Farm co-operatives and seed stations coat seed with a liquid dressing before sowing. The seed lies in heaps on store floors, and carrying it to a fixed plant costs labour and spreads poisonous dust. They need a self-propelled seed treater. One operator drives it into a heap; it picks the seed up, coats it evenly and loads it into a trailer.

The co-operative runs the machine itself for a few weeks each season, and its own mechanic repairs it. Wear parts should therefore be ordinary trade sizes that come out with hand tools. Seed lots follow one another, so leftovers must be easy to clear. Floors are level concrete, the air is dusty and the dressing is corrosive. Dust and vapour must be drawn off and cleaned. Power comes through a trailing cable.

It should sell as a middle-priced farm machine. The maker, a farm-machinery works that cuts, folds and welds steel, builds 300 a year. It has no drawing presses for body panels, and any special tool must pay for itself at that volume.

| Target | Value |
|---|---|
| Wheat treated | 10 t/h |
| Dose, adjustable | 5 to 20 l/t |
| Undressed seed after the liquid fails | 2 kg at most |
| Dressing carried | at least 150 l |
| Width cleared in one pass | at least 1.8 m |
| Layer left on the floor | 5 mm at most |
| Outlet, to left, right and rear | 1.5 m high, 1.5 m clear of the body |
| Speed in the heap / between heaps | at most 2 / at least 10 m/min |
| Travelling length × width × height | 3.3 × 2.4 × 2.2 m |
| Turning radius, outermost corner | 6 m at most |
| Empty mass | 1,200 kg at most |
| Supply | 380 V, three-phase, 50 Hz, 16 A five-pole plug |

---

**What ten tonnes an hour means**

10 t/h is 2.78 kg/s, or 13 m³/h of wheat at 750 kg/m³. At 20 l/t the dressing flows at 3.3 l/min. With liquid, driver and seed aboard, the machine weighs about 1.4 t. The worst load on the structure comes when one end of the intake meets a wall while the wheels still push.

**Facing the heap while filling a trailer**

The front must stay in the heap, yet the trailer may stand on either side or behind. A fixed rear spout would make the driver turn the whole machine to suit the trailer. I use a slewing boom on a column above the rear axle. It swings 320°; the 40° ahead are blocked by the intake's head. For travel the boom lies 20° to the left, in a rest on the tank.

The intake runs up the middle, with the driver on the right and the tank on the left. To its full sensor the tank holds about 174 l.

**Picking seed off the floor**

A scoop of 100 kg would need 100 trips an hour. Two opposite-handed screws, 200 mm across, instead feed a throat in the middle. From there a 146 mm screw climbs at 41° in a 160 mm tube. At 100 mm pitch and 500 rpm it sweeps 47 m³/h, so 10 t/h needs 28 % filling. Lifting a full 35 t/h takes about 0.7 kW with a drag factor of 3; the motor gives 1.5 kW.

Rubber strips clear the floor over 2.03 m. A hand-turned screw jack lifts the intake. Its lower stop leaves 2.5 mm under the strips.

**Coating in a short chamber**

A mixing drum with one minute's dwell would hold 167 kg. One-third full, it would be about 0.75 m across and 1.5 m long, and would take the tank's or the driver's place. A spinning disc that throws the seed past an atomiser fits in a chamber 432 mm long.

Seed falls through a sleeve gate onto the middle of a 290 mm disc and leaves as a ring. Below it a cup at 2,750 rpm spreads the liquid. The dosing pump's 0.5 to 4 l/min gives 3 to 24 l/t.

When flow stops, so must the seed. The disc's inertia is 0.0165 kg m², so its 4 N m brake stops it from 880 rpm in 0.4 s, while 1.1 kg passes.

The disc's drag is uncertain. Seed leaving at the full rim speed of 13.4 m/s would ask 5.4 N m, against 1.9 rated. The disc is smooth and seed slips on it, so the true figure is lower, but it needs a test; above 1.9 the disc must get a larger motor.

**One motor for the discharge screws**

A motor on the boom would need power across the slewing joint. One 2.2 kW motor instead turns the chamber screw by belt. Bevel gearboxes carry the drive up the column and into the head, and a universal joint passes the tilt axis.

Steady work takes about 0.4 kW; the rest is for starting full. The motor's peak is 88 N m at the screw, and the gearboxes allow 120. In the upright column the flight's edge runs at 20 g, which presses seed to the wall so that it climbs.

**Swinging and tilting by hand**

The boom moves only when a trailer changes, so motors aren't worth their cost. A crank turns an 80:1 worm gear, whose wheel lies on a four-point slewing ring. Boom and seed, about 77 kg, load the ring with 1.0 kN m; it is rated at 4.

The tilt jack pulls about 3.8 kN at 197 mm from the axis, or 54 MPa in the 9.5 mm groove of its screw. The same jack lifts the intake.

**Creeping, driving and steering**

A 0.37 kW motor with a two-speed worm gearbox and a 17:49 chain gives 1.7 and 12.5 m/min. Rolling at 3 % drag needs 101 N m at the axle, against 260 rated.

In low range the motor's 2.5 N m would become 3.1 kN m before losses, while the differential takes 1.2. A friction limiter therefore slips at 200 N m. That leaves 576 N m at the axle, or 2.35 kN of push.

With that push on one end of the intake, its pivots, 224 mm apart, see a couple of about 11 kN each, plus half the push. The 120 × 40 × 5 stands reach about 130 MPa where they leave the channel walls.

The front wheels turn 30° inside and 24.5° outside. The 30 mm kingpins are 42CrMo4: 5 kN at 105 mm gives 198 MPa.

**Making 300 a year**

Body and frame are S235: box sections sawn to length and sheet that is laser-cut, folded and welded. Panels are 2 mm with straight folds, so they need no dies. The screw flights need a simple press tool; 54 of one shape go into each machine, or 16,200 a year, but its payback still has to be worked out. Ball, socket and caps are spun. Hubs and most shafts are turned.

Tank, disc, cup and gate are stainless. Chamber and screws are painted mild steel, which is cheaper but will corrode where seed wears the paint away. That stays open: the wetted parts must become stainless, unless the buyers agree to replace them, which is still to be asked.

Motors, bearings, belts, chain, tyres, pumps and switchgear are bought in trade sizes, but the disc motor needs a longer shaft than standard; whether buyers accept a special spare is still to be asked. Intake and discharge each have a belt drive of their own, with the same belt and pulleys.

**Power, liquid and air**

All starters sit in a sealed cabinet behind the right door, and their cables leave through a 21-way plate. The intake motor's cable hangs in a loop beside its tube. Nothing electric rides on the column, so no slip ring is needed. Dressing hoses run from the tank through a calibration column, pump and flow switch to the lance. A fan draws air from the spout through a dust filter and a carbon cassette.

**Building and repairing**

The frame is welded with its skins and painted. Axles, chamber screw and travel drive follow, then hopper, tank and cabinet. The column goes on next; boom and intake are built up on the bench and hung on their pivots. Steering column, panels and doors come last.

Through the right door, four wing nuts free a hatch; the cup and then the disc come out there. A door under the column's foot lets out leftover seed. The filters come out behind the left door.

**Check against the brief**

- 10 t/h: to be tested; the screws have the capacity, but the disc's motor is in doubt.
- Dose: met, 3 to 24 l/t by pump range; evenness to be tested.
- Undressed seed: to be tested; 1.1 kg plus the flow switch's delay, which with the brake's may be 0.3 s at most.
- Dressing: met, 174 l.
- Width cleared: met, 2.03 m.
- Layer left: 2.5 mm gap on a flat floor; to be tested in seed.
- Outlet: met with the boom raised 15°, 1.69 m high and 1.8 m clear of the side.
- Speeds: met, 1.7 and 12.5 m/min.
- Size: met, 2.99 × 2.12 × 1.92 m with the intake fully raised.
- Turning radius: met, 5.2 m.
- Mass: met on an estimate of 1,075 kg.
- Supply: met at work, about 13.5 A. Filling pump and heater would bring it to 17 A, so the heater may run only while the tank is made up. Nothing in the model enforces that; its contactor needs an interlock with the discharge starter.
- Dust and vapour: not shown; the fan's flow and the filters' catch must be worked out and measured.
- Leftovers: not shown; what stays in the screw tubes must be weighed.
- Price: not costed; parts and labour must be added up before release.

Weak spots remain:

- The last ten degrees or so of the boom's right-hand swing pass over the seat at head height, so nobody may sit there meanwhile. Before release the slewing stop must end the swing 30° sooner, at 290°; from the rest, a trailer square to the right needs only 270 − 20 = 250°.
- The hopper's upper sensors are only 3 s of seed apart. The intake may start several hundred times an hour, and motor heating needs a sum as well as a test; if it's too high, the hopper must grow.
- Hitting a post at travelling speed may leave the intake's end bent by a millimetre or so, so the hood ends must be stiffened.
- With a front wheel blocked, the left rack guide comes close to yield by estimate. Its 8 mm plate must be thickened or ribbed.
- Some short cut edges stay square under the paint. They can cut a hand, so they must be rounded with a grinder before painting, which costs a little labour on each machine.

The model has none of these changes yet: its boom still swings 320°, and those edges are still square.

design.py (build123d, millimetres) builds the pieces and their assembly, and ends with product, the parts list, where each made piece names the folder of its shop programs. Its other words: bodies: what moves as one, the first standing still; joins: how the copies of a body hold; joints: a tree, each at 0 in the pose drawn; stops: copies that meet at the end of a range; loops: pins that close a linkage; couples: gears, screws, belts and cables; rolls: how it runs on the floor; cables: drawn only; order: each copy with the way it comes from, and how far; show: about six seconds of the product at work; along: threaded on before the wire is fixed; slings: cloth or cord fast to two bodies; bends: pressed aside as the other moves; yearly: how many are made in a year; spec: the ratings, loads, sizes and flows of such a product; drives: what moves each axis; tools: tool points with their payload. Part 1 of 7:

FILE: design.py
"""PS-10 self-propelled seed treater. X forward from the rear axle, Y left, Z up."""

import math
from functools import cache

from build123d import *


# Body
HALF_WIDTH, SKIN = 620, 2
TAIL_X, BULKHEAD_X, NOSE_X = -295, 1420, 1968
SILL_Z, FASCIA_Z, FLOOR_Z, BELT_Z, COWL_Z, SEAT_Z, ROOF_Z = 232, 539, 603, 770, 790, 970, 1240
DOOR_X0, DOOR_X1, DOOR_Z0, LOCK_X, LOCK_Z = 342, 1354, 296, 765, 534
COWL_X, CHANNEL_Y, SLINGS_X = 1778, 155, (280, 1380)
SKIRT_LEAN, SKIRT_DROP, SKIRT_BOLTS_X = 14, 188, (1845, 1875)
HOUSING_Y, HOUSING_X0, HOUSING_X1, SIDE_LEAN, BACK_LEAN = 580, -215, 1000, 6, 4.5
SEAT_X0, SEAT_Y = 1003, 585
COVER_SCREWS_X, PANEL_SCREWS_X, SIDE_SCREW_UP = (-65, 190), (345, 970), 90
SWITCHES = [(410 + 80 * k, 82) for k in range(6)]
LAMPS = [(428 + 80 * k, 155) for k in range(6)]
BUTTONS = [(910, 62 + 52 * k) for k in range(3)]
ISOLATOR_AT, INLET_AT, NOSE_STOP_AT = (1130, 890), (-430, 650), (520, 95)
GASKET = 2.5  # rubber, squeezed to 2
FOAM, FOAM_SET, FLANGE = 6, 4, 14  # foam under a cover, free and squeezed, and the cover's stiffening edge
# The driver's pedal and stop buttons
PEDAL_AT, PEDAL_BASE, PEDAL_BOLTS, PEDAL_GLANDS = (1640, -500), (124, 116), [(0, -48), (0, 48)], [(-35, 0), (35, 0)]
SEAT_STOP_AT, FLOOR_STOP_AT = (1280, -120), (1920, -575)
# Cable ways
BULKHEAD_WAY, PLATFORM_WAY, NOSE_WAY_AT, GROMMET_D = (-250, 575), (42, 72), (1756, 440), 16
PEDAL_WAY, SEAT_WAY_Z = (PEDAL_AT[1], 565), 895

# Frame under the skins
RAIL_Y, RAIL_Z0, RAIL_Z1, RAIL_X1 = 340, 400, 480, 1890
CROSS_X, STAND_X = (-263, 330, 720, 930, 1060, 1390), 1070
POST_X, POST_Y, POST_Z0, POST_Z1 = (330, 1345), 598, 292, 728
FRAME_X0, SILL_X0, SILL_X1 = TAIL_X + SKIN, 268, 1432
TAIL_SCREWS_Z, ROOF_TAB_Y, ROOF_TAB_UP = (500, 690), 400, 445

# Wheels
WHEELBASE, WHEEL_Y, WHEEL_R = 1740, 545, 245
WHEEL_BOLTS = PolarLocations(52.5, 4, 45).locations

# Travel drive
HANGER_Y, AXLE_D, AXLE_Y0, AXLE_Y1 = (178, 360), 35, 60, 570
DIFF_PIN_Y, HUB_PIN_Y, REAR_HUB_Y = 147, 485, 470
CHAIN_PITCH, CHAIN_Y, AXLE_TEETH, DRIVE_TEETH = 15.875, -125, 49, 17  # ISO 606 chain 10B-1, 72 links
DRIVE_X, DRIVE_Y, DRIVE_Z = -165, -210, 493
DRIVE_FEET = [(x, y) for x in (-83, 83) for y in (-40, 40)]
SPROCKET_BOLTS = PolarLocations(50, 4, 45).locations
LIMITER_D, LIMITER_SEAT, LIMITER_FACE, LIMITER_LENGTH = 68, 44, 24, 52

# Steering column
STEER_X, STEER_Y, STEER_LEAN, STEER_D, STEER_TOP, LEVER_UP = 1800, -372, 8, 55, 690, 270
LEVER_PIVOT, LEVER_STOP, LEVER_THROW, LEVER_T = (50, 10), 55, 25, 5
STEER_FOOT_D, STEER_BOLTS = 130, PolarLocations(53, 3).locations
# Steering gear
# The arms point back and inward, so that the inner wheel turns 30 degrees and the outer one 24.5.
KINGPIN_Y, ARM_LENGTH, ARM_SPLAY, ARM_Z, TIE_X, TIE_Y, LUG_Y = 440, 105, 30, 504.5, 1740, 22, 61
RACK_MODULE, PINION_TEETH, PINION_FACE, RACK_BACK, RACK_DOWN, RACK_TRAVEL, RACK_GAPS = 2, 18, 24, 28.5, 62, 46, 11
LEVER_ANCHOR, SELECTOR_ANCHOR = (80, 105), (-112, -290, 604)
KINGPIN_D, THRUST_COLLAR_D, STUB_FLAT, KINGPIN_BUSH_Z, WHEEL_BEARINGS_Z = 30, 48, 21, 33, (55, 145)
GUIDE_Y, GUIDE_T, GUIDE_WIDTH, GUIDE_BOLTS_X = 308, 8, 60, (1768, 1794)

# Screw tubes
TUBE_D, TUBE_WALL = 160, 3
# Screws inside them
CORE_D, FLIGHT_D, FLIGHT_PITCH, SWEEP_D, SWEEP_PITCH, FLIGHT_T, FLIGHT_ARC = 35, 146, 100, 200, 160, 2, 358
HEXAGON, SHAFT_MOUTH, SOCKET, STUB_LENGTH, STUB_PIN = 19, 55, 30, 135, 105
# The sockets stand off the shaft shoulders by an end float, which takes up the weldments' tolerance.
COLUMN_FLOAT, NECK_FLOAT, JOINT_MOUTH, JOINT_SOCKET, JOINT_PIN, HANGER_U = 6, 3, 40, 45, 12, 388
END_FLIGHT_Z, END_FLIGHT_ARC, FIRST_FLIGHT = 57, 108, 78
END_SCREWS, END_LIP = (60, 180, 300), 6
BEARING_SPAN = {25: 99, 35: 130}  # ISO 3228 oval flange units

# Belt drives, measured from the end of their tube
BELT_CENTRES, BELT_PLANE, MOTOR_SHOULDER, LARGE_PULLEY_D, SMALL_PULLEY_D = 240, 65, 20, 230, 86
MOTOR_FEET = [(y, -z) for y in (-70, 70) for z in (56, 181)]  # IEC frame 90L
BASE_BOLTS = (-61, -111)
FACE_SCREWS = PolarLocations(37.5, 4, 45).locations  # IEC face flange FT75

# Intake: its Z runs up the tube from the axis of the gathering screws
INTAKE_X, INTAKE_Z, INTAKE_SLOPE = 2405, 165, 41
THROAT_Y, THROAT_Z, NECK_Z, TUBE_TOP, FLARE_Y = 205, 108, 425, 2085, 115
HOOD_R, HOOD_Y, HOOD_LIP, HOOD_SKIRT, CANOPY_TIP = 118, 1015, 20, 55, (232, -23)
THROAT_CHEEK_T = 10
OUTLET_Z0, OUTLET_Z1, OUTLET_DROP = 1915, 2055, 225
PIVOT_DROP, PIVOT_Z, LIFT_RANGE = 100, 1665, (-0.7, 5.8)
GUARD_R, GUARD_SPAN, GUARD_Z0, GUARD_Z1 = 125, 255, 2113, 2205
GUARD_SCREWS, GUARD_STAY_X, GUARD_POSTS = (100, 125), (88, 137), [(112, -85), (112, 85)]
STRIP_PITCH, STRIP_Z, THROAT_BOLT_Y = 240, -32, 40
CLAMP_BAR, CLAMP_BAR_INSET = (30, 6, 1), 10
FOOT_BOLTS = [(x, y) for x in (-62, 62) for y in (-24, 24)]
SLOT_WAY, HOOD_STUD_Y, HOOD_STUD_WAY = -85, 746, 64

# Pivots and jacks
EAR_Y, EAR_T, STOP_RADIUS, BUSH_D = 108, 10, 80, 20
JACK_SPAN, TILT_WHEEL, LIFT_JACK_Z, LIFT_JACK_DROP, TILT_JACK_U, TILT_JACK_V = 300, 195, 1114, 130, 123, 142
# The lift jack stops in itself on the way down: its handwheel lands on a sleeve that rests on the nut. The stands' slots run on past that point.
LIFT_WHEEL, LIFT_OVERRUN = 155, 1

# Hopper
HOPPER_Y = 100
HOPPER_RIDGE, HOPPER_EAVE, HOPPER_BACK_X = (611, 1439), (856, 1226), 550
ROOF_HOOD_X, ROOF_HOOD_TOP, ROOF_HOOD_Y = 378, 1322, 112
ROOF_HOOD_SCREWS = [(ROOF_HOOD_X - 16, y) for y in (-90, 90)]
# Its wing under the roof, which brings it to 24 litres
WING_SLOPE, WING_TOP = 37, 1216
# Chamber and gate
CHAMBER_X0, CHAMBER_X1, CHAMBER_Y, CHAMBER_TOP, CHAMBER_AXIS_Z, CHAMBER_END = 308, 740, 200, 940, 480, 770
DISC_X, DISC_D, DISC_Z, BRIDGE_Z, LID_TOP = 485, 290, 871, 790, 948
FEED_D, FEED_Z0, FEED_BACK_X, FEED_TOP, FEED_ROOF = 120, 908, 417, 1030, 8
FEED_BOLTS = [(x, y) for x in (-45, 45) for y in (-78, 78)]
HUB_SEAT, HUB_LENGTH = 27, 32
# The gate is a sleeve; its gap over the disc meters the seed, 10 t/h at about 26.
GATE_SHUT, GATE_SET, GATE_OPEN, GATE_HEIGHT, GATE_ARM_UP = 2, 24, 36, 40, 24
GATE_BAR, GATE_X, GATE_Y, GATE_SCREW_Z = (30, 5), 575, HOPPER_Y + 8, 1300
TUNNEL_HALF, TUNNEL_Z0, TUNNEL_KNEE, TUNNEL_Y, BRIDGE_HALF, BRIDGE_T = 72, 559, 757, 205, 50, 6
HOPPER_BOLTS = [(402, -85), (402, 85), (460, 120), (540, 120)]
LID_BOLTS = [(x, y) for x in (345, 520, 700) for y in (-217, 217)]
HATCH_WINDOW, HATCH_PLATE, HATCH_STUDS = (335, 635, 806, 914), (312, 658, 791.5, 931), [(DISC_X + x, z) for x in (-162, 162) for z in (820, 900)]
# Full, low and middle: 24, 1.3 and 13 litres, or 3 s of seed from one to the next. The highest lies 25 under the outlet's lowest lip.
HOPPER_SENSORS = [(620, 1220), (520, 992), (700, 1150)]
LANCE_Z, LANCE_R, LANCE_DROP, LANCE_FLAT = 858, 32, 16, 10

# Column and boom: their X runs along the boom
COLUMN_X, BOOM_SLEW, SLEW_RANGE, TILT_RANGE = 70, 20, 320, 15
TURNTABLE_R, TURNTABLE_Z, HEAD_Z0, HEAD_Z1, HEAD_BACK, HEAD_FRONT, HEAD_Y = 250, 1260, 1650, 1917, -86, 190, 84
HEAD_BROW, HEAD_SLOPE, HEAD_FLOOR, HEAD_CORNER, COVER_Z, COVER_POST = 95, 33, 20, 50, 1770, 42
BOOM_Z, TILT_U, BALL_R, BOOM_END, REST_U = 1730, 320, 92, 2350, 1225
PIPE_D, PIPE_UP, PIPE_U0, PIPE_U1, HOSE_FOOT = 80, 126, 472, 2235, (170, -85)
SPOUT_TOP, SPOUT_TIP, SPOUT_FRONT = (2105, -80), (2372, -585), 2312
SPOUT_LIP = (2398, -470)
RIBS_U, SADDLES_U, ARM_END = (500, 1240), (640, 1900), 1280
# Slewing gear
DECK_Z, DECK_HALF, SEAT_RING, SLEW_MODULE, SLEW_TEETH, SLEW_FACE, SLEW_BORE, WORM_D = 1080, 215, 24, 4, 80, 25, 180, 48
STOP_KEEPER, KEEPER_R, KEEPER_BOLT, STOP_SCREW_R = 120, 185, 16, 123
WORM_BEARINGS, WORM_SHAFT_X0, WORM_SHAFT_X1 = (-182, 150), -235, 245
FOOT_SCREWS, FOOT_DOWELS, RING_BOLTS = PolarLocations(100, 6).locations, PolarLocations(100, 2, 30).locations, PolarLocations(137, 8, 22.5).locations
COLLECTOR_R, WELL_D, COLLECTOR_Z, DUCT_WAY, DUCT_Z = 232, 240, 1158, 50, 1200
GEARBOX_SCREWS = [(y, z) for y in (-20, 20) for z in (-20, 20)]
BOOT_X0, BOOT_X1, BOOT_TOP = COLUMN_X + HEAD_BACK + 3, 165, 590
DRAIN_WINDOW, DRAIN_STUDS_X = (42, 128, -38, 38), (28, 142)
BOOT_SCREWS = [(y, z) for y in (-94, 94) for z in (430, 560)]

# Tank
TANK_X0, TANK_X1, TANK_BROW, TANK_Y0, TANK_Y1, TANK_TOP = 817, 1742, 1262, 185, 576, 1235
# Tank fittings, pumps, filter and cabinet
TANK_PLATE, MANHOLE_X, AGITATOR_AT, TANK_BOLTS_Y = 8, 990, (380, 760), (230, 520)
TANK_SENSORS, TANK_PORTS, HEATER_AT = [(230, 1195), (230, 660)], [(290, 635), (500, 1212), (440, 1212)], (510, 640)
VENT_AT, TANK_DRAIN_AT, FILLER_D, FILLER_HEIGHT, SUCTION_X = (860, 535), (880, 535), 100, 30, 1398
MANHOLE_BOLTS, AGITATOR_BOLTS = PolarLocations(122, 6).locations, PolarLocations(65, 4, 45).locations
FILTER_X0, FILTER_X1, FILTER_Y0, FILTER_Y1, FILTER_TOP = 365, 595, 240, 555, 745
FILTER_X = (FILTER_X0 + FILTER_X1) / 2
FAN_AT, FILTER_INLET, FILTER_BOLTS_X = (FILTER_X, 322), (FILTER_X, 477), (420, 540)
ELEMENT_TOP, ELEMENT_HEIGHT, ELEMENT_COLLAR, STUB_GRIP, DUCT_STUB = 722, 200, 22, 20, 80
FAN_BOLTS = PolarLocations(70, 4, 45).locations
FILTER_SCREWS = [(x, y) for x in (390, 570) for y in (FILTER_Y0 + 14, FILTER_Y1 - 14)]
FILTER_WINDOW, FILTER_DOOR_T, FILTER_DOOR_STUDS = (176, 220), 3, [(x, y) for x in (-100, 100) for y in (-70, 70)]
PUMPS_X, PUMP_Y, PUMP_FEET, PORT_Y, PORT_Z = (505, 1120), 470, [(0, -62), (0, 62)], 25, 80
GAUGE_X, GAUGE_INLET_Z, GAUGE_TOP = 715, 128, 308
CABINET_X0, CABINET_X1, CABINET_Y0, CABINET_Y1, CABINET_TOP = 802, 1313, -565, -385, 700
CABINET_FACE, CABINET_RIM, LID_STOP_D = (524, CABINET_TOP - POST_Z0), 26, 8.7
CABINET_SCREWS = [(i * (CABINET_FACE[0] - CABINET_RIM) / 2, j * (CABINET_FACE[1] - CABINET_RIM) / 2) for i in (-1, 0, 1) for j in (-1, 0, 1) if i or j]
RAILS_AT, EARTH_AT = [(256, 300, 460), (166, 120, 280)], (62, 42)
BOARD_AT, BOARD_SIZE, BOARD_HOLES = (404, 120), (160, 100, 2), [(x, y) for x in (-75, 0, 75) for y in (-45, 45)]
TERMINALS_X, TERMINAL_Y = (-60, -38, -16, 16, 38, 60), 44
ENTRY_AT, ENTRY_HOLES, ENTRY_SCREWS = (1058, -450), [(23 * k, 0) for k in range(-10, 11)], [(x, y) for x in (-225, -75, 75, 225) for y in (-25, 25)]
ENTRY_PLATE, ENTRY_WINDOW, ENTRY_FLANGE, ENTRY_FOAM, ENTRY_SET = (508, 68), (476, 28), 5, 3, 2
BOX_SIZE, BOX_DEPTH, BOX_WALL, BOX_GLANDS = (110, 96), 70, 3, (18, 41)
BOX_SCREWS = [(x, y) for x in (-48, 48) for y in (-41, 41)]

UP, DOWN, FRONT, REAR, LEFT, RIGHT = (0, 0, 1), (0, 0, -1), (1, 0, 0), (-1, 0, 0), (0, 1, 0), (0, -1, 0)
CUT, COMMON, SIDES = Mode.SUBTRACT, Mode.INTERSECT, (-1, 1)
TUBE_R, BORE_R, WHEEL_TOP = TUBE_D / 2, TUBE_D / 2 - TUBE_WALL, DECK_Z + SEAT_RING + SLEW_FACE
STOP_SCREW_WAY = STOP_KEEPER + (360 - SLEW_RANGE) / 2 - BOOM_SLEW
WORM_Y, WORM_Z = -(SLEW_MODULE * SLEW_TEETH + WORM_D) / 2, DECK_Z + 33


def sin(degrees):
    return math.sin(math.radians(degrees))


def cos(degrees):
    return math.cos(math.radians(degrees))


def tan(degrees):
    return math.tan(math.radians(degrees))


def polar(radius, degrees):
    return radius * cos(degrees), radius * sin(degrees)


def place(x=0, y=0, z=0, way=UP, x_dir=None):
    """A place whose Z points along way."""
    return Plane((x, y, z), x_dir or (LEFT if abs(Vector(way).X) > 0.9 else FRONT), way).location


def spot(location, x=0, y=0, z=0):
    return (location * Pos(x, y, z)).position


INTAKE = Pos(INTAKE_X, 0, INTAKE_Z) * Rot(0, INTAKE_SLOPE - 90, 0)
INTAKE_HEAD = INTAKE * Pos(0, 0, TUBE_TOP)
CHAMBER_HEAD = place(CHAMBER_END, 0, CHAMBER_AXIS_Z, FRONT, UP)
COLUMN = Pos(COLUMN_X, 0, 0) * Rot(0, 0, BOOM_SLEW)
BOOM = COLUMN * Pos(0, 0, BOOM_Z)
STEERING = Pos(STEER_X, STEER_Y, FLOOR_Z) * Rot(0, -STEER_LEAN, 0)
RACK = STEERING * place(-RACK_BACK, 0, -RACK_DOWN, LEFT)
SIDE_WALL = place(0, -HOUSING_Y, BELT_Z, (0, -cos(SIDE_LEAN), sin(SIDE_LEAN)))
BACK_WALL = place(HOUSING_X0, 0, BELT_Z, (-cos(BACK_LEAN), 0, sin(BACK_LEAN)), RIGHT)
NOSE_WAY = Vector(COWL_Z - FLOOR_Z, 0, NOSE_X - COWL_X).normalized()
NOSE_STOP = place(COWL_X, 0, COWL_Z, NOSE_WAY, LEFT) * Pos(NOSE_STOP_AT[0], -NOSE_STOP_AT[1])
TANK_GLASS = place(TANK_BROW, 0, TANK_TOP, (TANK_TOP - COWL_Z, 0, TANK_X1 - TANK_BROW), LEFT) * Pos(300, -130)
TANK_VENT, TANK_DRAIN = Pos(*VENT_AT, TANK_TOP), place(*TANK_DRAIN_AT, FLOOR_Z, DOWN)
COUPLINGS = [place(SUCTION_X, HALF_WIDTH, POST_Z0 + 80, LEFT), place(*TANK_DRAIN_AT, POST_Z0 - 3, DOWN)]
HEAD_SLANT = place(HEAD_BROW, 0, HEAD_Z1, (sin(HEAD_SLOPE), 0, cos(HEAD_SLOPE)), LEFT)
CABINET_BACK = place(CABINET_X0, CABINET_Y1 - SKIN, POST_Z0, RIGHT)
PEDAL, GAUGE = Pos(*PEDAL_AT, FLOOR_Z), Pos(GAUGE_X, PUMP_Y + PORT_Y, POST_Z0)
SEAT_WAY = place(SEAT_STOP_AT[0], -CHANNEL_Y, SEAT_WAY_Z, LEFT)
DUCT = Pos(COLUMN_X, 0, 0) * Rot(0, 0, DUCT_WAY) * place(COLLECTOR_R - 6, 0, DUCT_Z, FRONT)
FILTER_DOOR = place(FILTER_X, FILTER_Y1, 604, LEFT)
REST = Pos(*spot(COLUMN, REST_U, 0, TANK_TOP))
PIVOT = spot(INTAKE, -PIVOT_DROP, 0, PIVOT_Z)


# ---- Sketches and features that many pieces share

def run(points, radii):
    """Straight edges from point to point, joined by arcs of those radii."""
    edges, last = [], points[0]
    for before, corner, after, radius in zip(points, points[1:], points[2:], radii):
        back, on = (before - corner).normalized(), (after - corner).normalized()
        reach = radius / tan(back.get_angle(on) / 2)
        start, end = corner + back * reach, corner + on * reach
        edges += [Edge.make_line(last, start)] if (start - last).length > 1e-6 else []
        edges += [Edge.make_tangent_arc(start, -back, end)] if radius else []
        last = end
    return edges + ([Edge.make_line(last, points[-1])] if (points[-1] - last).length > 1e-6 else [])


def outline(*corners, mode=Mode.ADD):
    """A polygon; a third number rounds that corner, except the first."""
    points = [Vector(*c[:2]) for c in (*corners, corners[0])]
    add(Face(Wire(run(points, [c[2] if len(c) > 2 else 0 for c in corners[1:]]))), mode=mode)


def bent(thickness, *corners):
    """The section of a sheet whose metal lies to the left of a line; a third number is that bend's inner radius."""
    points = [Vector(*c[:2]) for c in corners]
    normals = [Vector(a.Y - b.Y, b.X - a.X).normalized() for a, b in zip(points, points[1:])]
    far = [p + (m + n) * thickness / (1 + m.dot(n)) for p, m, n in zip(points, normals[:1] + normals, normals + normals[-1:])]
    bends = [(c[2] if len(c) > 2 else thickness * (1.25 if thickness >= 6 else 1), m.cross(n).Z > 0) for c, m, n in zip(corners[1:], normals, normals[1:])]
    edges = run(points, [r + thickness * left for r, left in bends]) + run(far, [r + thickness * (not left) for r, left in bends])
    add(Face(Wire(edges + [Edge.make_line(points[k], far[k]) for k in (0, -1)])))


def holes(d, *centres, mode=CUT):
    with Locations(*centres):
        Circle(d / 2, mode=mode)


def window(x0, x1, y0, y1, radius=0, mode=CUT):
    with Locations(((x0 + x1) / 2, (y0 + y1) / 2)):
        if radius:
            RectangleRounded(abs(x1 - x0), abs(y1 - y0), radius, mode=mode)
        else:
            Rectangle(abs(x1 - x0), abs(y1 - y0), mode=mode)


def panel(x0, x1, y0, y1, radius=0):
    window(x0, x1, y0, y1, radius, Mode.ADD)


def slot(d, a, b, mode=CUT):
    middle = (Vector(a) + Vector(b)) / 2
    SlotCenterPoint(middle, b, d, mode=mode)


def arc_slot(centre, radius, start, end):
    """The slot in which a stop bush travels; the bush meets its ends at those angles."""
    over = math.degrees(0.1 / radius)
    points = [Vector(centre) + Vector(*polar(radius, a)) for a in (start + over, (start + end) / 2, end - over)]
    SlotArc(Edge.make_three_point_arc(*points), BUSH_D + 0.3, mode=CUT)


def annulus(outer, inner):
    Circle(outer / 2)
    Circle(inner / 2, mode=CUT)


def box_section(width, height, wall):
    with BuildSketch() as section:
        RectangleRounded(width, height, 1.5 * wall)
        RectangleRounded(width - 2 * wall, height - 2 * wall, 0.5 * wall, mode=CUT)
    return section.sketch


def ring_section(d, wall):
    with BuildSketch() as section:
        annulus(d, d - 2 * wall)
    return section.sketch


def turned(*corners):
    """Half the section of a round piece about Z, from corners (diameter, z)."""
    with BuildSketch(Plane.XZ) as section:
        outline(*[(c[0] / 2, *c[1:]) for c in corners])
    return section.sketch


def rod(d, start, end, mode=Mode.ADD):
    way = Vector(end) - Vector(start)
    add(Solid.make_cylinder(d / 2, way.length, Plane(start, z_dir=way)), mode=mode)


def barrel(d, z0, z1, mode=Mode.ADD):
    rod(d, (0, 0, z0), (0, 0, z1), mode)


def block(x0, x1, y0, y1, z0, z1, radius=0, mode=Mode.ADD):
    box = Solid.make_box(x1 - x0, y1 - y0, z1 - z0, Plane((x0, y0, z0)))
    add(box.fillet(radius, box.edges()) if radius else box, mode=mode)


def hexagon(flats, z0, z1, mode=Mode.ADD):
    corners = Wire.make_polygon([(*polar(flats / 2 / cos(30), 60 * k), z0) for k in range(6)])
    add(Solid.extrude(Face(corners), (0, 0, z1 - z0)), mode=mode)


def drilled(d, depth, *places):
    """Holes that go in at those places, against their Z; a blind one ends in the drill's point."""
    for at in places:
        add(at * (Solid.make_cylinder(d / 2, depth + 1, Plane((0, 0, -depth)))
                  + Solid.make_cone(d / 2, 0, 0.3 * d, Plane((0, 0, -depth), z_dir=DOWN))), mode=CUT)


def cross_hole(d, z):
    rod(d, (-60, 0, z), (60, 0, z), CUT)


def radial(radius, z, *angles):
    return [Rot(0, 0, a) * place(radius, 0, z, FRONT) for a in angles]


def port(z0, z1, middle, half_angle):
    """A window in a rolled tube, rectangular in the flat."""
    side = Face(Wire.make_polygon([(*polar(r, middle - half_angle), z) for r, z in ((20, z0), (100, z0), (100, z1), (20, z1))]))
    add(Solid.revolve(side, 2 * half_angle, Axis.Z), mode=CUT)


def branch_hole(d, inner_r, z, angle):
    """The hole for a branch pipe in a rolled tube about Z, with its edge square to the sheet."""
    spread = math.tan(math.asin((d / 2 + 0.2) / inner_r))
    rims = []
    for r in (0.7 * inner_r, inner_r + 10):
        rim = [(r, r * spread * sin(a), z + (d / 2 + 0.2) * cos(a)) for a in range(0, 360, 10)]
        rims.append(Wire([Edge.make_spline([Vector(p) for p in rim], periodic=True, parameters=list(range(37)))]))
    add(Rot(0, 0, angle) * Solid.make_loft(rims, ruled=True), mode=CUT)


def gear_outline(module, teeth, backlash):
    pitch, base = module * teeth / 2, module * teeth / 2 * cos(20)
    tip, root = pitch + module, pitch - 1.25 * module
    low = max(root + 0.15 * module, base)
    involute = lambda r: math.tan(a := math.acos(min(base / r, 1))) - a
    half = lambda r: math.degrees((math.pi * module / 2 - backlash) / (2 * pitch) + involute(pitch) - involute(r))
    flank = lambda r, k, side: Vector(*polar(r, 360 * k / teeth + side * half(r)))
    edges = []
    for k in range(teeth):
        edges += [Edge.make_three_point_arc(*(flank(r, k, side) for r in (low, (low + tip) / 2, tip))) for side in SIDES]
        edges += [Edge.make_line(flank(tip, k, -1), flank(tip, k, 1)),
                  Edge.make_three_point_arc(flank(low, k, 1), Vector(*polar(root, 360 * (k + 0.5) / teeth)), flank(low, k + 1, -1))]
    return Face(Wire(edges))


def sprocket_radius(teeth):
    return CHAIN_PITCH / 2 / sin(180 / teeth)


def sprocket_outline(teeth):
    radius = sprocket_radius(teeth)
    Circle(radius + 4)
    for k in range(teeth):
        with Locations(Rot(0, 0, 360 * k / teeth) * Pos(radius, 0)):
            Circle(5.2, mode=CUT)
            outline((-2.2, 4.71), (6, 8.5), (6, -8.5), (-2.2, -4.71), mode=CUT)


def loop_outline(r0, r1, span, mode=Mode.ADD):
    """What a belt encloses that runs round two wheels on the X axis."""
    lean = math.degrees(math.acos((r0 - r1) / span))
    a, b = Vector(*polar(r0, lean)), Vector(span, 0) + Vector(*polar(r1, lean))
    c, d = Vector(b.X, -b.Y), Vector(a.X, -a.Y)
    add(Face(Wire([Edge.make_line(a, b), Edge.make_three_point_arc(b, (span + r1, 0), c), Edge.make_line(c, d), Edge.make_three_point_arc(d, (-r0, 0), a)])), mode=mode)


def keyway(d, width, depth, z0, z1):
    """DIN 6885 keyway in a hub, toward +X."""
    block(0, d / 2 + depth, -width / 2, width / 2, z0, z1, mode=CUT)


# ---- Frame: box sections along Z

RAIL_LENGTH, CROSS_LENGTH, BEAM_LENGTH = RAIL_X1 - FRAME_X0, 2 * RAIL_Y + 40, 2 * KINGPIN_Y - 54
SILL_LENGTH, BELT_RAIL_LENGTH = SILL_X1 - SILL_X0, BULKHEAD_X - SKIN - FRAME_X0
POST_LENGTH, TAIL_POST_LENGTH, OUTRIGGER_LENGTH = POST_Z1 - POST_Z0, POST_Z1 - RAIL_Z1 + 40, POST_Y - RAIL_Y - 40
DECK_LEG_LENGTH, FLOOR_POST_LENGTH, STAND_POST_LENGTH = DECK_Z - 10 - RAIL_Z1, FLOOR_Z - 3 - RAIL_Z1, 610
STRUT_TOP = -LIFT_JACK_DROP - JACK_SPAN + 30
STRUT_LENGTH = (spot(INTAKE, STRUT_TOP, 0, LIFT_JACK_Z + 55).Z - RAIL_Z0) / cos(INTAKE_SLOPE)


def make_rail():
    with BuildPart() as rail:
        extrude(box_section(40, 80, 4), RAIL_LENGTH)
        drilled(11, 8, *[place(0, 40, x - FRAME_X0, LEFT) for x in FILTER_BOLTS_X + GUIDE_BOLTS_X + SKIRT_BOLTS_X])
    return rail.part


def make_cross_member():
    with BuildPart() as member:
        extrude(box_section(60, 60, 4), CROSS_LENGTH)
    return member.part


def make_axle_beam():
    with BuildPart() as beam:
        extrude(box_section(60, 60, 4), BEAM_LENGTH)
    return beam.part


def make_sill():
    with BuildPart() as sill:
        extrude(box_section(40, 60, 3), SILL_LENGTH)
    return sill.part


def make_belt_rail():
    with BuildPart() as rail:
        extrude(box_section(40, 40, 3), BELT_RAIL_LENGTH)
    return rail.part


def make_post():
    with BuildPart() as post:
        extrude(box_section(40, 40, 3), POST_LENGTH)
    return post.part


def make_door_post():
    with BuildPart() as post:
        extrude(box_section(40, 40, 4), POST_LENGTH)
        drilled(11, 8, place(20, 0, LOCK_Z - POST_Z0, FRONT))
    return post.part


def make_tail_post():
    with BuildPart() as post:
        extrude(box_section(40, 40, 3), TAIL_POST_LENGTH)
        drilled(9, 8, *[place(-20, 0, z - RAIL_Z1 + 40, REAR) for z in TAIL_SCREWS_Z])
    return post.part


def make_outrigger():
    with BuildPart() as outrigger:
        extrude(box_section(40, 40, 3), OUTRIGGER_LENGTH)
    return outrigger.part


def make_deck_leg():
    with BuildPart() as leg:
        extrude(box_section(40, 40, 3), DECK_LEG_LENGTH)
    return leg.part


def make_floor_post():
    with BuildPart() as post:
        extrude(box_section(40, 40, 3), FLOOR_POST_LENGTH)
    return post.part


def make_stand_post():
    """With one end of the hood against a wall, the drive's 2.4 kN give 11 kN at each pivot and 125 MPa here."""
    with BuildPart() as post:
        extrude(box_section(120, 40, 5), STAND_POST_LENGTH)
    return post.part


def make_jack_strut():
    with BuildPart() as strut:
        extrude(box_section(40, 40, 3), STRUT_LENGTH + 40)
        split(bisect_by=Plane((0, 0, STRUT_LENGTH), z_dir=(-sin(INTAKE_SLOPE), 0, cos(INTAKE_SLOPE))), keep=Keep.BOTTOM)
    return strut.part


def make_axle_hanger():
    x0, x1, top = CROSS_X[0] + 30, CROSS_X[1] - 30, RAIL_Z0 - WHEEL_R
    with BuildPart() as hanger:
        with BuildSketch():
            outline((x0, top), (x0, top - 60), (-95, -52, 30), (95, -52, 30), (x1, top - 60), (x1, top))
            holes(44, (0, 0))
            holes(12, *[(s * BEARING_SPAN[AXLE_D] / 2, 0) for s in SIDES])
        extrude(amount=6, both=True)
    return hanger.part


def make_kingpin_plate():
    with BuildPart() as plate:
        with BuildSketch():
            outline((-80, -22), (-34, -22), (-20, -34), (34, -34, 30), (34, 34, 30), (-20, 34), (-34, 22), (-80, 22))
            holes(50.3, (0, 0))
        extrude(amount=8)
    return plate.part


def make_kingpin_boss():
    with BuildPart() as boss:
        revolve(turned((37, 0), (48, 0), (50, 1), (50, 199), (48, 200), (37, 200), (36, 199.5), (36, 174), (34, 173), (34, 27), (36, 26), (36, 0.5)), Axis.Z)
    return boss.part


def make_drive_plate():
    with BuildPart() as plate:
        with BuildSketch():
            panel(-110, 110, -RAIL_Y + 20 - DRIVE_Y, 58, 4)
            holes(10, *DRIVE_FEET)
        extrude(amount=10)
    return plate.part


def make_tray():
    """Between sill and rail; the right one carries the cabinet, the left one the pumps."""
    middle, half, inner = sum(POST_X) / 2, (POST_X[1] - POST_X[0]) / 2 - 25, RAIL_Y + 20
    with BuildPart() as tray:
        with BuildSketch(Plane.YZ):
            bent(3, (inner, RAIL_Z1 - 44), (inner, POST_Z0 - 3), (POST_Y - 19.8, POST_Z0 - 3))
        extrude(amount=half, both=True)
        drilled(7, 5, *[place(x - middle + dx, PUMP_Y + dy, POST_Z0) for x in PUMPS_X for dx, dy in PUMP_FEET])
        drilled(7, 5, *[Pos(-middle, 0) * GAUGE * Pos(*p) for p in PUMP_FEET])
        drilled(22.5, 5, Pos(TANK_DRAIN_AT[0] - middle, TANK_DRAIN_AT[1], POST_Z0))
    return tray.part


def make_stand_plate():
    stop = -INTAKE_SLOPE
    with BuildPart() as plate:
        with BuildSketch():
            outline((-105, -270), (45, -270), (50, -120), (108, -75, 25), (50, 42, 30), (-38, 30, 30), (-105, -190))
            holes(BUSH_D + 0.3, (0, 0))
            arc_slot((0, 0), STOP_RADIUS, stop + LIFT_RANGE[0] - LIFT_OVERRUN, stop + LIFT_RANGE[1])
        extrude(amount=6)
    return plate.part


def make_motor_stand():
    """Carries the discharge motor's base; its X points up and its Y along the chamber screw, from the motor's shoulder."""
    with BuildPart() as stand:
        with BuildSketch():
            panel(-TUBE_R, 115, 25, 205, 3)
            holes(8, *[(95, -z) for z in BASE_BOLTS])
        extrude(amount=8)
    return stand.part


# ---- Body

def front_arch():
    """The front wing's lower edge, from the skirt back to the sill."""
    return (1435, FASCIA_Z, 262), (1435, SILL_Z)


def sling_holes(x, mode=CUT):
    holes(24, (x, 714), mode=mode)
    slot(22, (x, 629), (x, 677), mode)


def make_rear_wing_right():
    with BuildPart() as wing:
        with BuildSketch(Plane.YZ.offset(FRAME_X0)):
            bent(SKIN, (HALF_WIDTH - HOUSING_Y - 3, BELT_Z), (0, BELT_Z), (0, SILL_Z))
        extrude(amount=DOOR_X0 - 4 - FRAME_X0)
        with BuildSketch(Plane.XZ):
            holes(550, (-8, 222), mode=Mode.ADD)
            panel(FRAME_X0, -200, SILL_Z, 290)
            sling_holes(SLINGS_X[0], Mode.ADD)
        extrude(amount=-4, mode=CUT)
    return wing.part


def make_rear_wing_left():
    with BuildPart() as wing:
        add(mirror(make_rear_wing_right(), Plane.XZ, mode=Mode.PRIVATE))
    return wing.part


def make_front_wing_right():
    with BuildPart() as wing:
        with BuildSketch(Plane.XZ):
            outline((DOOR_X1 + 4, SILL_Z), (DOOR_X1 + 4, BELT_Z), (BULKHEAD_X, BELT_Z), (BULKHEAD_X, FLOOR_Z + 2), (NOSE_X, FLOOR_Z + 2, 3), (NOSE_X, FASCIA_Z), *front_arch())
            sling_holes(SLINGS_X[1])
        extrude(amount=-SKIN)
    return wing.part


def make_front_wing_left():
    with BuildPart() as wing:
        with BuildSketch(Plane.XZ):
            outline((DOOR_X1 + 4, SILL_Z), (DOOR_X1 + 4, COWL_Z), (COWL_X, COWL_Z, 4), (NOSE_X, FLOOR_Z, 4), (NOSE_X, FASCIA_Z), *front_arch())
            sling_holes(SLINGS_X[1])
            holes(22.5, (SUCTION_X, COUPLINGS[0].position.Z))
        extrude(amount=SKIN)
    return wing.part


def make_skirt_right():
    """Its Z runs up the leaning front edge."""
    tuck = 75
    with BuildPart() as skirt:
        with BuildSketch(Plane.XY.offset(20)):
            bent(SKIN, (-tuck, 0), (0, 0), (0, HALF_WIDTH - CHANNEL_Y))
        extrude(amount=-SKIRT_DROP - 20)
        with BuildSketch(Plane.XZ):
            outline((1, 0), (-8, 0), (-tuck, tuck * tan(SKIRT_LEAN)), (-tuck, tuck * tan(SKIRT_LEAN) - 3), (-14, -SKIRT_DROP), (1, -SKIRT_DROP))
        extrude(amount=-HALF_WIDTH, mode=COMMON)
    return skirt.part


def make_skirt_left():
    with BuildPart() as skirt:
        add(mirror(make_skirt_right(), Plane.XZ, mode=Mode.PRIVATE))
    return skirt.part


def make_skirt_bracket():
    inside = lambda z: NOSE_X - SKIN / cos(SKIRT_LEAN) + (FASCIA_Z - z) * tan(SKIRT_LEAN)
    with BuildPart() as bracket:
        with BuildSketch(Plane.XZ):
            bent(5, (inside(400), 400), (inside(RAIL_Z1 + 5), RAIL_Z1 + 5), (SKIRT_BOLTS_X[0] - 15, RAIL_Z1 + 5))
        extrude(amount=20, both=True)
        drilled(9, 6, *[Pos(x, 0, RAIL_Z1 + 5) for x in SKIRT_BOLTS_X])
    return bracket.part


def make_channel_wall():
    with BuildPart() as wall:
        with BuildSketch(Plane.XZ):
            outline((SEAT_X0, RAIL_Z0), (1655, RAIL_Z0), (1655, 570, 20), (1948, 570, 10), (1948, FASCIA_Z + 1), (NOSE_X, FASCIA_Z + 1), (NOSE_X, FLOOR_Z, 4),
                    (COWL_X, COWL_Z, 4), (BULKHEAD_X + 1, COWL_Z), (BULKHEAD_X + 1, BELT_Z), (SEAT_X0, BELT_Z))
        extrude(amount=-SKIN)
    return wall.part


EDGE_RAIL_BEND = 60
EDGE_RAIL = [Vector(BULKHEAD_X + 2, COWL_Z - 8), Vector(COWL_X - 3, COWL_Z - 8), Vector(NOSE_X - 24, FLOOR_Z + 16)]


def make_edge_rail():
    with BuildPart() as rail:
        with BuildSketch(Plane(EDGE_RAIL[0], z_dir=FRONT)):
            annulus(20, 16)
        sweep(path=Wire(run(EDGE_RAIL, [EDGE_RAIL_BEND])))
    return rail.part


def make_bulkhead():
    with BuildPart() as bulkhead:
        with BuildSketch(Plane.YZ):
            panel(SKIN - HALF_WIDTH, -CHANNEL_Y - SKIN, RAIL_Z1, BELT_Z)
            holes(GROMMET_D, BULKHEAD_WAY, PEDAL_WAY)
        extrude(amount=-SKIN)
    return bulkhead.part


def make_platform():
    with BuildPart() as platform:
        with BuildSketch(Plane.XZ.offset(CHANNEL_Y + SKIN)):
            bent(3, (NOSE_X, FASCIA_Z), (NOSE_X, FLOOR_Z), (BULKHEAD_X, FLOOR_Z))
        extrude(amount=HALF_WIDTH - CHANNEL_Y - 2 * SKIN)
        with BuildSketch(Plane((STEER_X, STEER_Y, FLOOR_Z))):
            Circle(32)
            holes(9, *STEER_BOLTS, mode=Mode.ADD)
            holes(GROMMET_D, PLATFORM_WAY, mode=Mode.ADD)
        extrude(amount=-3, mode=CUT)
        drilled(7, 4, *[PEDAL * Pos(*p) for p in PEDAL_BOLTS])
        drilled(17, 4, *[PEDAL * Pos(*p) for p in PEDAL_GLANDS])
        drilled(22.5, 4, Pos(*FLOOR_STOP_AT, FLOOR_Z))
    return platform.part


def make_column_pad():
    """Spans the platform from wing to channel wall, under the steering column."""
    with BuildPart() as pad:
        with BuildSketch():
            panel(-70, 70, SKIN - HALF_WIDTH - STEER_Y, -CHANNEL_Y - SKIN - STEER_Y, 3)
            holes(64, (0, 0))
            holes(GROMMET_D + 8, PLATFORM_WAY)
            holes(8, *STEER_BOLTS)
        extrude(amount=-10)
    return pad.part


def make_mat():
    with BuildPart() as mat:
        with BuildSketch():
            panel(BULKHEAD_X + 4 - STEER_X, NOSE_X - 8 - STEER_X, 8 - HALF_WIDTH - STEER_Y, -CHANNEL_Y - 6 - STEER_Y, 6)
            holes(STEER_FOOT_D + 4, (0, 0))
            holes(GROMMET_D + 6, PLATFORM_WAY)
            holes(32, Vector(FLOOR_STOP_AT) - Vector(STEER_X, STEER_Y))
            with Locations(Vector(PEDAL_AT) - Vector(STEER_X, STEER_Y)):
                RectangleRounded(PEDAL_BASE[0] + 4, PEDAL_BASE[1] + 4, 3, mode=CUT)
        extrude(amount=3)
    return mat.part


def make_tank_floor():
    with BuildPart() as floor:
        with BuildSketch(Plane.XZ.offset(-CHANNEL_Y - SKIN)):
            bent(3, (NOSE_X - 14, FLOOR_Z), (TANK_X0 + TANK_PLATE, FLOOR_Z), (TANK_X0 + TANK_PLATE, FLOOR_Z - 50))
        extrude(amount=CHANNEL_Y + SKIN + 20 - POST_Y)
        drilled(9, 5, *[place(TANK_X0 + TANK_PLATE, y, FLOOR_Z - 28, REAR) for y in TANK_BOLTS_Y])
        drilled(GROMMET_D, 4, Pos(*NOSE_WAY_AT, FLOOR_Z))
        drilled(56, 4, Pos(*TANK_DRAIN_AT, FLOOR_Z))
    return floor.part


def make_nose_cover():
    with BuildPart() as cover:
        with BuildSketch(Plane.XZ.offset(-CHANNEL_Y - SKIN)):
            bent(SKIN, (NOSE_X, FASCIA_Z), (NOSE_X, FLOOR_Z), (COWL_X, COWL_Z), (TANK_X1 + 3, COWL_Z))
        extrude(amount=CHANNEL_Y + 2 * SKIN - HALF_WIDTH)
        drilled(22.5, 4, NOSE_STOP)
    return cover.part


def make_door():
    middle = (DOOR_X0 + DOOR_X1) / 2
    with BuildPart() as door:
        with BuildSketch(Plane.YZ):
            bent(SKIN, (HALF_WIDTH - HOUSING_Y - 3, BELT_Z), (0, BELT_Z), (0, DOOR_Z0), (20, DOOR_Z0))
        extrude(amount=(DOOR_X1 - DOOR_X0) / 2, both=True)
        for side in SIDES:
            for x, half in ((DOOR_X1 - middle, 35), (middle - LOCK_X, 25)):
                block(side * x - half, side * x + half, -1, 30, DOOR_Z0 - 1, DOOR_Z0 + 6, mode=CUT)
        drilled(9, 4, place(LOCK_X - middle, 0, LOCK_Z, RIGHT))
    return door.part


def make_seat_box():
    with BuildPart() as box:
        with BuildSketch(Plane.XY.offset(BELT_Z)):
            bent(SKIN, (SEAT_X0, -SEAT_Y), (BULKHEAD_X, -SEAT_Y), (BULKHEAD_X, -CHANNEL_Y), (SEAT_X0 + 50, -CHANNEL_Y))
        extrude(amount=SEAT_Z - BELT_Z)
        drilled(22.5, 4, place(ISOLATOR_AT[0], -SEAT_Y, ISOLATOR_AT[1], RIGHT))
        drilled(GROMMET_D, 4, SEAT_WAY)
    return box.part


def make_isolator_plate():
    with BuildPart() as plate:
        with BuildSketch():
            panel(-70, 95, -75, 60, 5)
            holes(22.5, (0, 0))
        extrude(amount=3)
    return plate.part


CUSHION_X, CUSHION_Y, CUSHION_BOLTS = 1242, -372, [(-120, 0), (120, 0)]


def make_seat_plate():
    """A tab at the driver's left hand carries a stop button."""
    x, y = SEAT_STOP_AT[0] - CUSHION_X, SEAT_STOP_AT[1] - CUSHION_Y
    with BuildPart() as plate:
        with BuildSketch():
            panel(SEAT_X0 - CUSHION_X, BULKHEAD_X - CUSHION_X, -SEAT_Y - CUSHION_Y, -CHANNEL_Y - CUSHION_Y, 4)
            panel(x - 30, x + 30, y - 60, y + 24, 10)
            holes(22.5, (x, y))
            holes(9, *CUSHION_BOLTS)
        extrude(amount=3)
    return plate.part


def side_y(z, inside=0):
    return HOUSING_Y - inside - (z - BELT_Z) * tan(SIDE_LEAN)


def back_x(z):
    return HOUSING_X0 + (z - BELT_Z) * tan(BACK_LEAN)


def make_housing():
    foot = BELT_Z - 1.7
    with BuildPart() as housing:
        with BuildSketch(Plane.YZ.offset(HOUSING_X1)):
            bent(SKIN, (side_y(foot), foot), (side_y(ROOF_Z), ROOF_Z, 6), (-side_y(ROOF_Z), ROOF_Z, 6), (-side_y(foot), foot))
        extrude(amount=HOUSING_X0 - HOUSING_X1 - 10)
        split(bisect_by=Plane(BACK_WALL).offset(-SKIN), keep=Keep.BOTTOM)
        with BuildSketch(Plane.XY.offset(ROOF_Z + 1)):
            right, left, left_end = -HOPPER_Y - 4, GATE_Y + GATE_BAR[1] + 3, TANK_X0 - 3
            outline((HOUSING_X1, -225), (HOUSING_X1, 2 * HOUSING_Y), (left_end, 2 * HOUSING_Y), (left_end, left), (ROOF_HOOD_X + 3, left, 3), (ROOF_HOOD_X + 3, right, 3),
                    (HOPPER_EAVE[0] + 6, right), (HOPPER_EAVE[0] + 6, -225, 3))
            holes(2 * COLLECTOR_R + 0.2, (COLUMN_X, 0), mode=Mode.ADD)
            holes(3.7, *ROOF_HOOD_SCREWS, mode=Mode.ADD)
        extrude(amount=BELT_Z - ROOF_Z - 10, mode=CUT)
        with BuildSketch(Plane(SIDE_WALL)):
            panel(372, 948, 36, 188, 6)
            panel(-30, 155, 55, 135, 6)
        extrude(amount=-SKIN, mode=CUT)
        drilled(7, 4, *side_screws())
    return housing.part


def side_screws(lift=0):
    right = [SIDE_WALL * Pos(x, SIDE_SCREW_UP, lift) for x in COVER_SCREWS_X + PANEL_SCREWS_X]
    return right + [Rot(0, 0, 180) * SIDE_WALL * Pos(-x, SIDE_SCREW_UP) for x in (COVER_SCREWS_X[0], 700)]


def make_housing_front():
    top = ROOF_Z - SKIN
    with BuildPart() as front:
        with BuildSketch(Plane.YZ):
            outline((-225, BELT_Z), (-225, top), (-side_y(top, 2.02), top, 7), (-side_y(BELT_Z, 2.02), BELT_Z))
            window(-470, -275, BELT_Z - 20, 912, 10)
        extrude(amount=-SKIN)
    return front.part


def make_roof_hood():
    """Over the disc motor, which draws its cooling air through the open sides and is lifted out here."""
    with BuildPart() as hood:
        with BuildSketch(Plane.XZ):
            bent(SKIN, (ROOF_HOOD_X - 30, ROOF_Z), (ROOF_HOOD_X, ROOF_Z), (ROOF_HOOD_X, ROOF_HOOD_TOP), (HOPPER_BACK_X - 2, ROOF_HOOD_TOP))
        extrude(amount=ROOF_HOOD_Y, both=True)
        drilled(5.5, 4, *[Pos(x, y, ROOF_Z + SKIN) for x, y in ROOF_HOOD_SCREWS])
    return hood.part


def make_housing_bracket():
    foot, top = HOUSING_Y - SKIN, BELT_Z + 112
    with BuildPart() as bracket:
        with BuildSketch(Plane.YZ):
            bent(4, (-side_y(top, 2.02), top), (-foot, BELT_Z), (-foot, POST_Z1 + 5))
        extrude(amount=15, both=True)
        drilled(9, 10, SIDE_WALL * Pos(0, SIDE_SCREW_UP))
    return bracket.part

def make_roof_tab():
    top = ROOF_Z - SKIN
    with BuildPart() as tab:
        with BuildSketch(Plane.XZ):
            bent(4, (back_x(top) + 42, top), (back_x(top) + 2.01, top), (back_x(top - 45) + 2.01, top - 45))
        extrude(amount=15, both=True)
        drilled(9, 10, BACK_WALL * Pos(0, ROOF_TAB_UP))
    return tab.part


def make_tail_panel():
    """Rear wall, ledge and the housing's back in one."""
    edge = HOUSING_Y - 3
    with BuildPart() as tail:
        with BuildSketch(Plane.XZ):
            bent(SKIN, (back_x(ROOF_Z), ROOF_Z), (HOUSING_X0, BELT_Z), (TAIL_X, BELT_Z), (TAIL_X, 330))
        extrude(amount=HALF_WIDTH, both=True)
        with BuildSketch(Plane.YZ.offset(TAIL_X)):
            half = [(HALF_WIDTH, 330), (HALF_WIDTH, BELT_Z - 8), (edge, BELT_Z - 8), (edge, BELT_Z + 25), (side_y(ROOF_Z), ROOF_Z + 1)]
            outline(*half, *[(-y, z) for y, z in half[::-1]])
        extrude(amount=200, mode=COMMON)
        drilled(7, 4, *tail_screws())
        drilled(24, 4, BACK_WALL * Pos(-WORM_Y, (WORM_Z - BELT_Z) / cos(BACK_LEAN)))
        drilled(50, 4, place(TAIL_X, *INLET_AT, REAR))
        drilled(5.5, 4, *inlet_screws())
    return tail.part


def tail_screws():
    return [place(TAIL_X, s * POST_Y, z, REAR) for s in SIDES for z in TAIL_SCREWS_Z] + [BACK_WALL * Pos(s * ROOF_TAB_Y, ROOF_TAB_UP) for s in SIDES]


def inlet_screws(lift=0):
    return [place(TAIL_X - lift, INLET_AT[0] + 36 * s, INLET_AT[1], REAR) for s in SIDES]


def make_control_panel():
    with BuildPart() as plate:
        with BuildSketch():
            panel(320, 992, 12, 204, 4)
            holes(22.5, *SWITCHES, *LAMPS, *BUTTONS)
            holes(7, *[(x, SIDE_SCREW_UP) for x in PANEL_SCREWS_X])
        extrude(amount=SKIN)
    return plate.part


def make_side_cover():
    with BuildPart() as cover:
        with BuildSketch():
            panel(-100, 240, 40, 150, 4)
            holes(7, *[(x, SIDE_SCREW_UP) for x in COVER_SCREWS_X])
        extrude(amount=SKIN)
    return cover.part


# ---- Axles and travel drive

def make_half_shaft():
    length = AXLE_Y1 - AXLE_Y0
    with BuildPart() as shaft:
        revolve(turned((0, 0), (AXLE_D - 2, 0), (AXLE_D, 1), (AXLE_D, length - 1), (AXLE_D - 2, length), (0, length)), Axis.Z)
        for y in (DIFF_PIN_Y, HUB_PIN_Y):
            cross_hole(10, y - AXLE_Y0)
    return shaft.part


def make_rear_hub():
    with BuildPart() as hub:
        revolve(turned((36, 0), (58, 0), (60, 1), (60, 56), (68, 60), (68, 94), (66, 95), (36, 95), (35.05, 94.5), (35.05, 0.5)), Axis.Z)
        cross_hole(10, HUB_PIN_Y - REAR_HUB_Y)
    return hub.part


def make_hub_flange():
    with BuildPart() as flange:
        with BuildSketch():
            annulus(136, 68.3)
            holes(12, *WHEEL_BOLTS)
        extrude(amount=-12)
    return flange.part


def make_axle_sprocket():
    with BuildPart() as sprocket:
        with BuildSketch():
            sprocket_outline(AXLE_TEETH)
            holes(70.3, (0, 0))
            holes(11, *SPROCKET_BOLTS)
        extrude(amount=8)
    return sprocket.part


def make_drive_sprocket():
    with BuildPart() as sprocket:
        with BuildSketch():
            sprocket_outline(DRIVE_TEETH)
            holes(LIMITER_SEAT + 0.2, (0, 0))
        extrude(amount=8)
    return sprocket.part


def stub_blank():
    """The cones stand still, so they slide on their seat and the nut sets the play."""
    inner, outer = WHEEL_BEARINGS_Z
    return turned((0, -30), (48, -30), (50, -29), (50, 39), (48, 40), (35, 40), (35, inner - 1), (33, inner), (24.98, inner), (24.98, outer - 1.5), (24, outer - 1),
                  (20, outer - 1), (20, outer + 2), (16.5, outer + 2), (16.5, outer + 6), (20, outer + 6), (20, 171.5), (17, 173), (0, 173))


def make_stub_axle():
    """Its X points up the kingpin; the flat carries the thrust collar."""
    with BuildPart() as stub:
        revolve(stub_blank(), Axis.Z)
        block(STUB_FLAT, 26, -20, 20, -30, 27, mode=CUT)
        cross_hole(KINGPIN_D + 0.02, 0)
        rod(8, (0, -30, 0), (0, 30, 0), CUT)
    return stub.part


def make_kingpin():
    """It keeps its full section through stub and bushes, where the wheel bends it."""
    shoulder, d = ARM_Z - 20 - WHEEL_R, KINGPIN_D
    with BuildPart() as pin:
        revolve(turned((0, -26), (d - 2, -26), (d, -25), (d, shoulder), (24.9, shoulder), (24.9, 260), (23, 261), (0, 261)), Axis.Z)
        cross_hole(8, shoulder + 10)
        rod(8, (0, -20, 0), (0, 20, 0), CUT)
    return pin.part


def make_thrust_collar():
    """Both faces are turned: it runs on the lower bush, and its length sets the knuckle's end play of 0.5."""
    d, bore, length = THRUST_COLLAR_D, KINGPIN_D + 0.3, KINGPIN_BUSH_Z - STUB_FLAT
    with BuildPart() as collar:
        extrude(ring_section(d, (d - bore) / 2), length)
        chamfer(collar.edges().filter_by(GeomType.CIRCLE), 0.5)
    return collar.part


def make_kingpin_bush():
    with BuildPart() as bush:
        revolve(turned((31, 0), (46, 0), (46, 3), (36.04, 3), (36.04, 27), (35, 28), (31, 28), (30.12, 27.5), (30.12, 0.5)), Axis.Z)
    return bush.part


def make_front_hub():
    """The cups turn with it, so they are pressed in."""
    with BuildPart() as hub:
        revolve(turned((53, 0), (66, 0), (68, 1), (68, 104), (66, 105), (53, 105), (51.97, 104.5), (51.97, 81.75), (46, 81.75), (46, 24.25), (51.97, 24.25), (51.97, 0.5)), Axis.Z)
    return hub.part


# ---- Steering

def make_steering_arm():
    with BuildPart() as arm:
        with BuildSketch():
            loop_outline(27, 17, ARM_LENGTH)
            holes(25, (0, 0))
            holes(10, (ARM_LENGTH, 0))
        extrude(amount=-20)
        rod(8, (*polar(40, 90 + ARM_SPLAY), -10), (*polar(-40, 90 + ARM_SPLAY), -10), CUT)
    return arm.part


ARM_EYE = (WHEELBASE - ARM_LENGTH * cos(ARM_SPLAY), KINGPIN_Y - ARM_LENGTH * sin(ARM_SPLAY))
TIE_LENGTH = math.dist(ARM_EYE, (TIE_X, TIE_Y))


def make_tie_rod():
    with BuildPart() as tie:
        with BuildSketch():
            slot(36, (0, 0), (TIE_LENGTH, 0), Mode.ADD)
            holes(BUSH_D + 0.3, (0, 0), (TIE_LENGTH, 0))
        extrude(amount=6)
    return tie.part


RACK_Z0, RACK_Z1, RACK_STOPS = -90, 800, [GUIDE_Y - STEER_Y - RACK_TRAVEL - 6.5, GUIDE_Y + GUIDE_T - STEER_Y + RACK_TRAVEL + 6.5]


def make_rack():
    """Its two stop screws hang under it, and meet the left guide close to that one's foot."""
    pitch, line = math.pi * RACK_MODULE, 12.5 - RACK_MODULE
    half = lambda x: pitch / 4 + 0.05 + (x - line) * tan(20)
    with BuildPart() as rack:
        block(-12.5, 12.5, -12.5, 12.5, RACK_Z0, RACK_Z1)
        with BuildSketch(Plane.XZ):
            for k in range(-RACK_GAPS, RACK_GAPS + 1):
                outline(*[(x, k * pitch + s * half(x)) for x, s in ((8, -1), (13, -1), (13, 1), (8, 1))])
        extrude(amount=15, both=True, mode=CUT)
        drilled(8, 18, *[place(0, 12.5, z, LEFT) for z in RACK_STOPS])
    return rack.part


def rack_hole(mode):
    with Locations((RACK.position.X, RACK.position.Z)):
        Rectangle(25.3, 25.3, rotation=STEER_LEAN, mode=mode)


def make_rack_guide_left():
    with BuildPart() as guide:
        with BuildSketch(Plane.YZ.offset(RACK.position.X)):
            bent(GUIDE_T, (GUIDE_Y, 562), (GUIDE_Y, RAIL_Z1), (RAIL_Y + 20, RAIL_Z1))
        extrude(amount=GUIDE_WIDTH / 2, both=True)
        with BuildSketch(Plane.XZ.offset(-GUIDE_Y)):
            rack_hole(Mode.ADD)
        extrude(amount=-GUIDE_T, mode=CUT)
        drilled(9, GUIDE_T, *[place(x, RAIL_Y, RAIL_Z1 + GUIDE_T) for x in GUIDE_BOLTS_X])
    return guide.part


def make_rack_guide_right():
    with BuildPart() as guide:
        add(mirror(make_rack_guide_left(), Plane.XZ, mode=Mode.PRIVATE))
    return guide.part


def make_rack_lug():
    with BuildPart() as lug:
        with BuildSketch():
            panel(TIE_X - 20, RACK.position.X + 30, -LUG_Y - 15, LUG_Y + 15, 6)
            holes(10, *[(TIE_X, s * TIE_Y) for s in SIDES])
        extrude(amount=-10)
    return lug.part


def make_lug_post():
    with BuildPart() as post:
        with BuildSketch(Plane.XZ):
            panel(RACK.position.X - 25, RACK.position.X + 25, ARM_Z, 564, 3)
            rack_hole(CUT)
        extrude(amount=5, both=True)
    return post.part


def pinion_blank():
    d = RACK_MODULE * (PINION_TEETH + 2)
    return turned((21, 0), (d, 0), (d, PINION_FACE), (30, PINION_FACE), (30, 45.5), (29, 46), (21, 46), (20.03, 45.5), (20.03, 0.5))
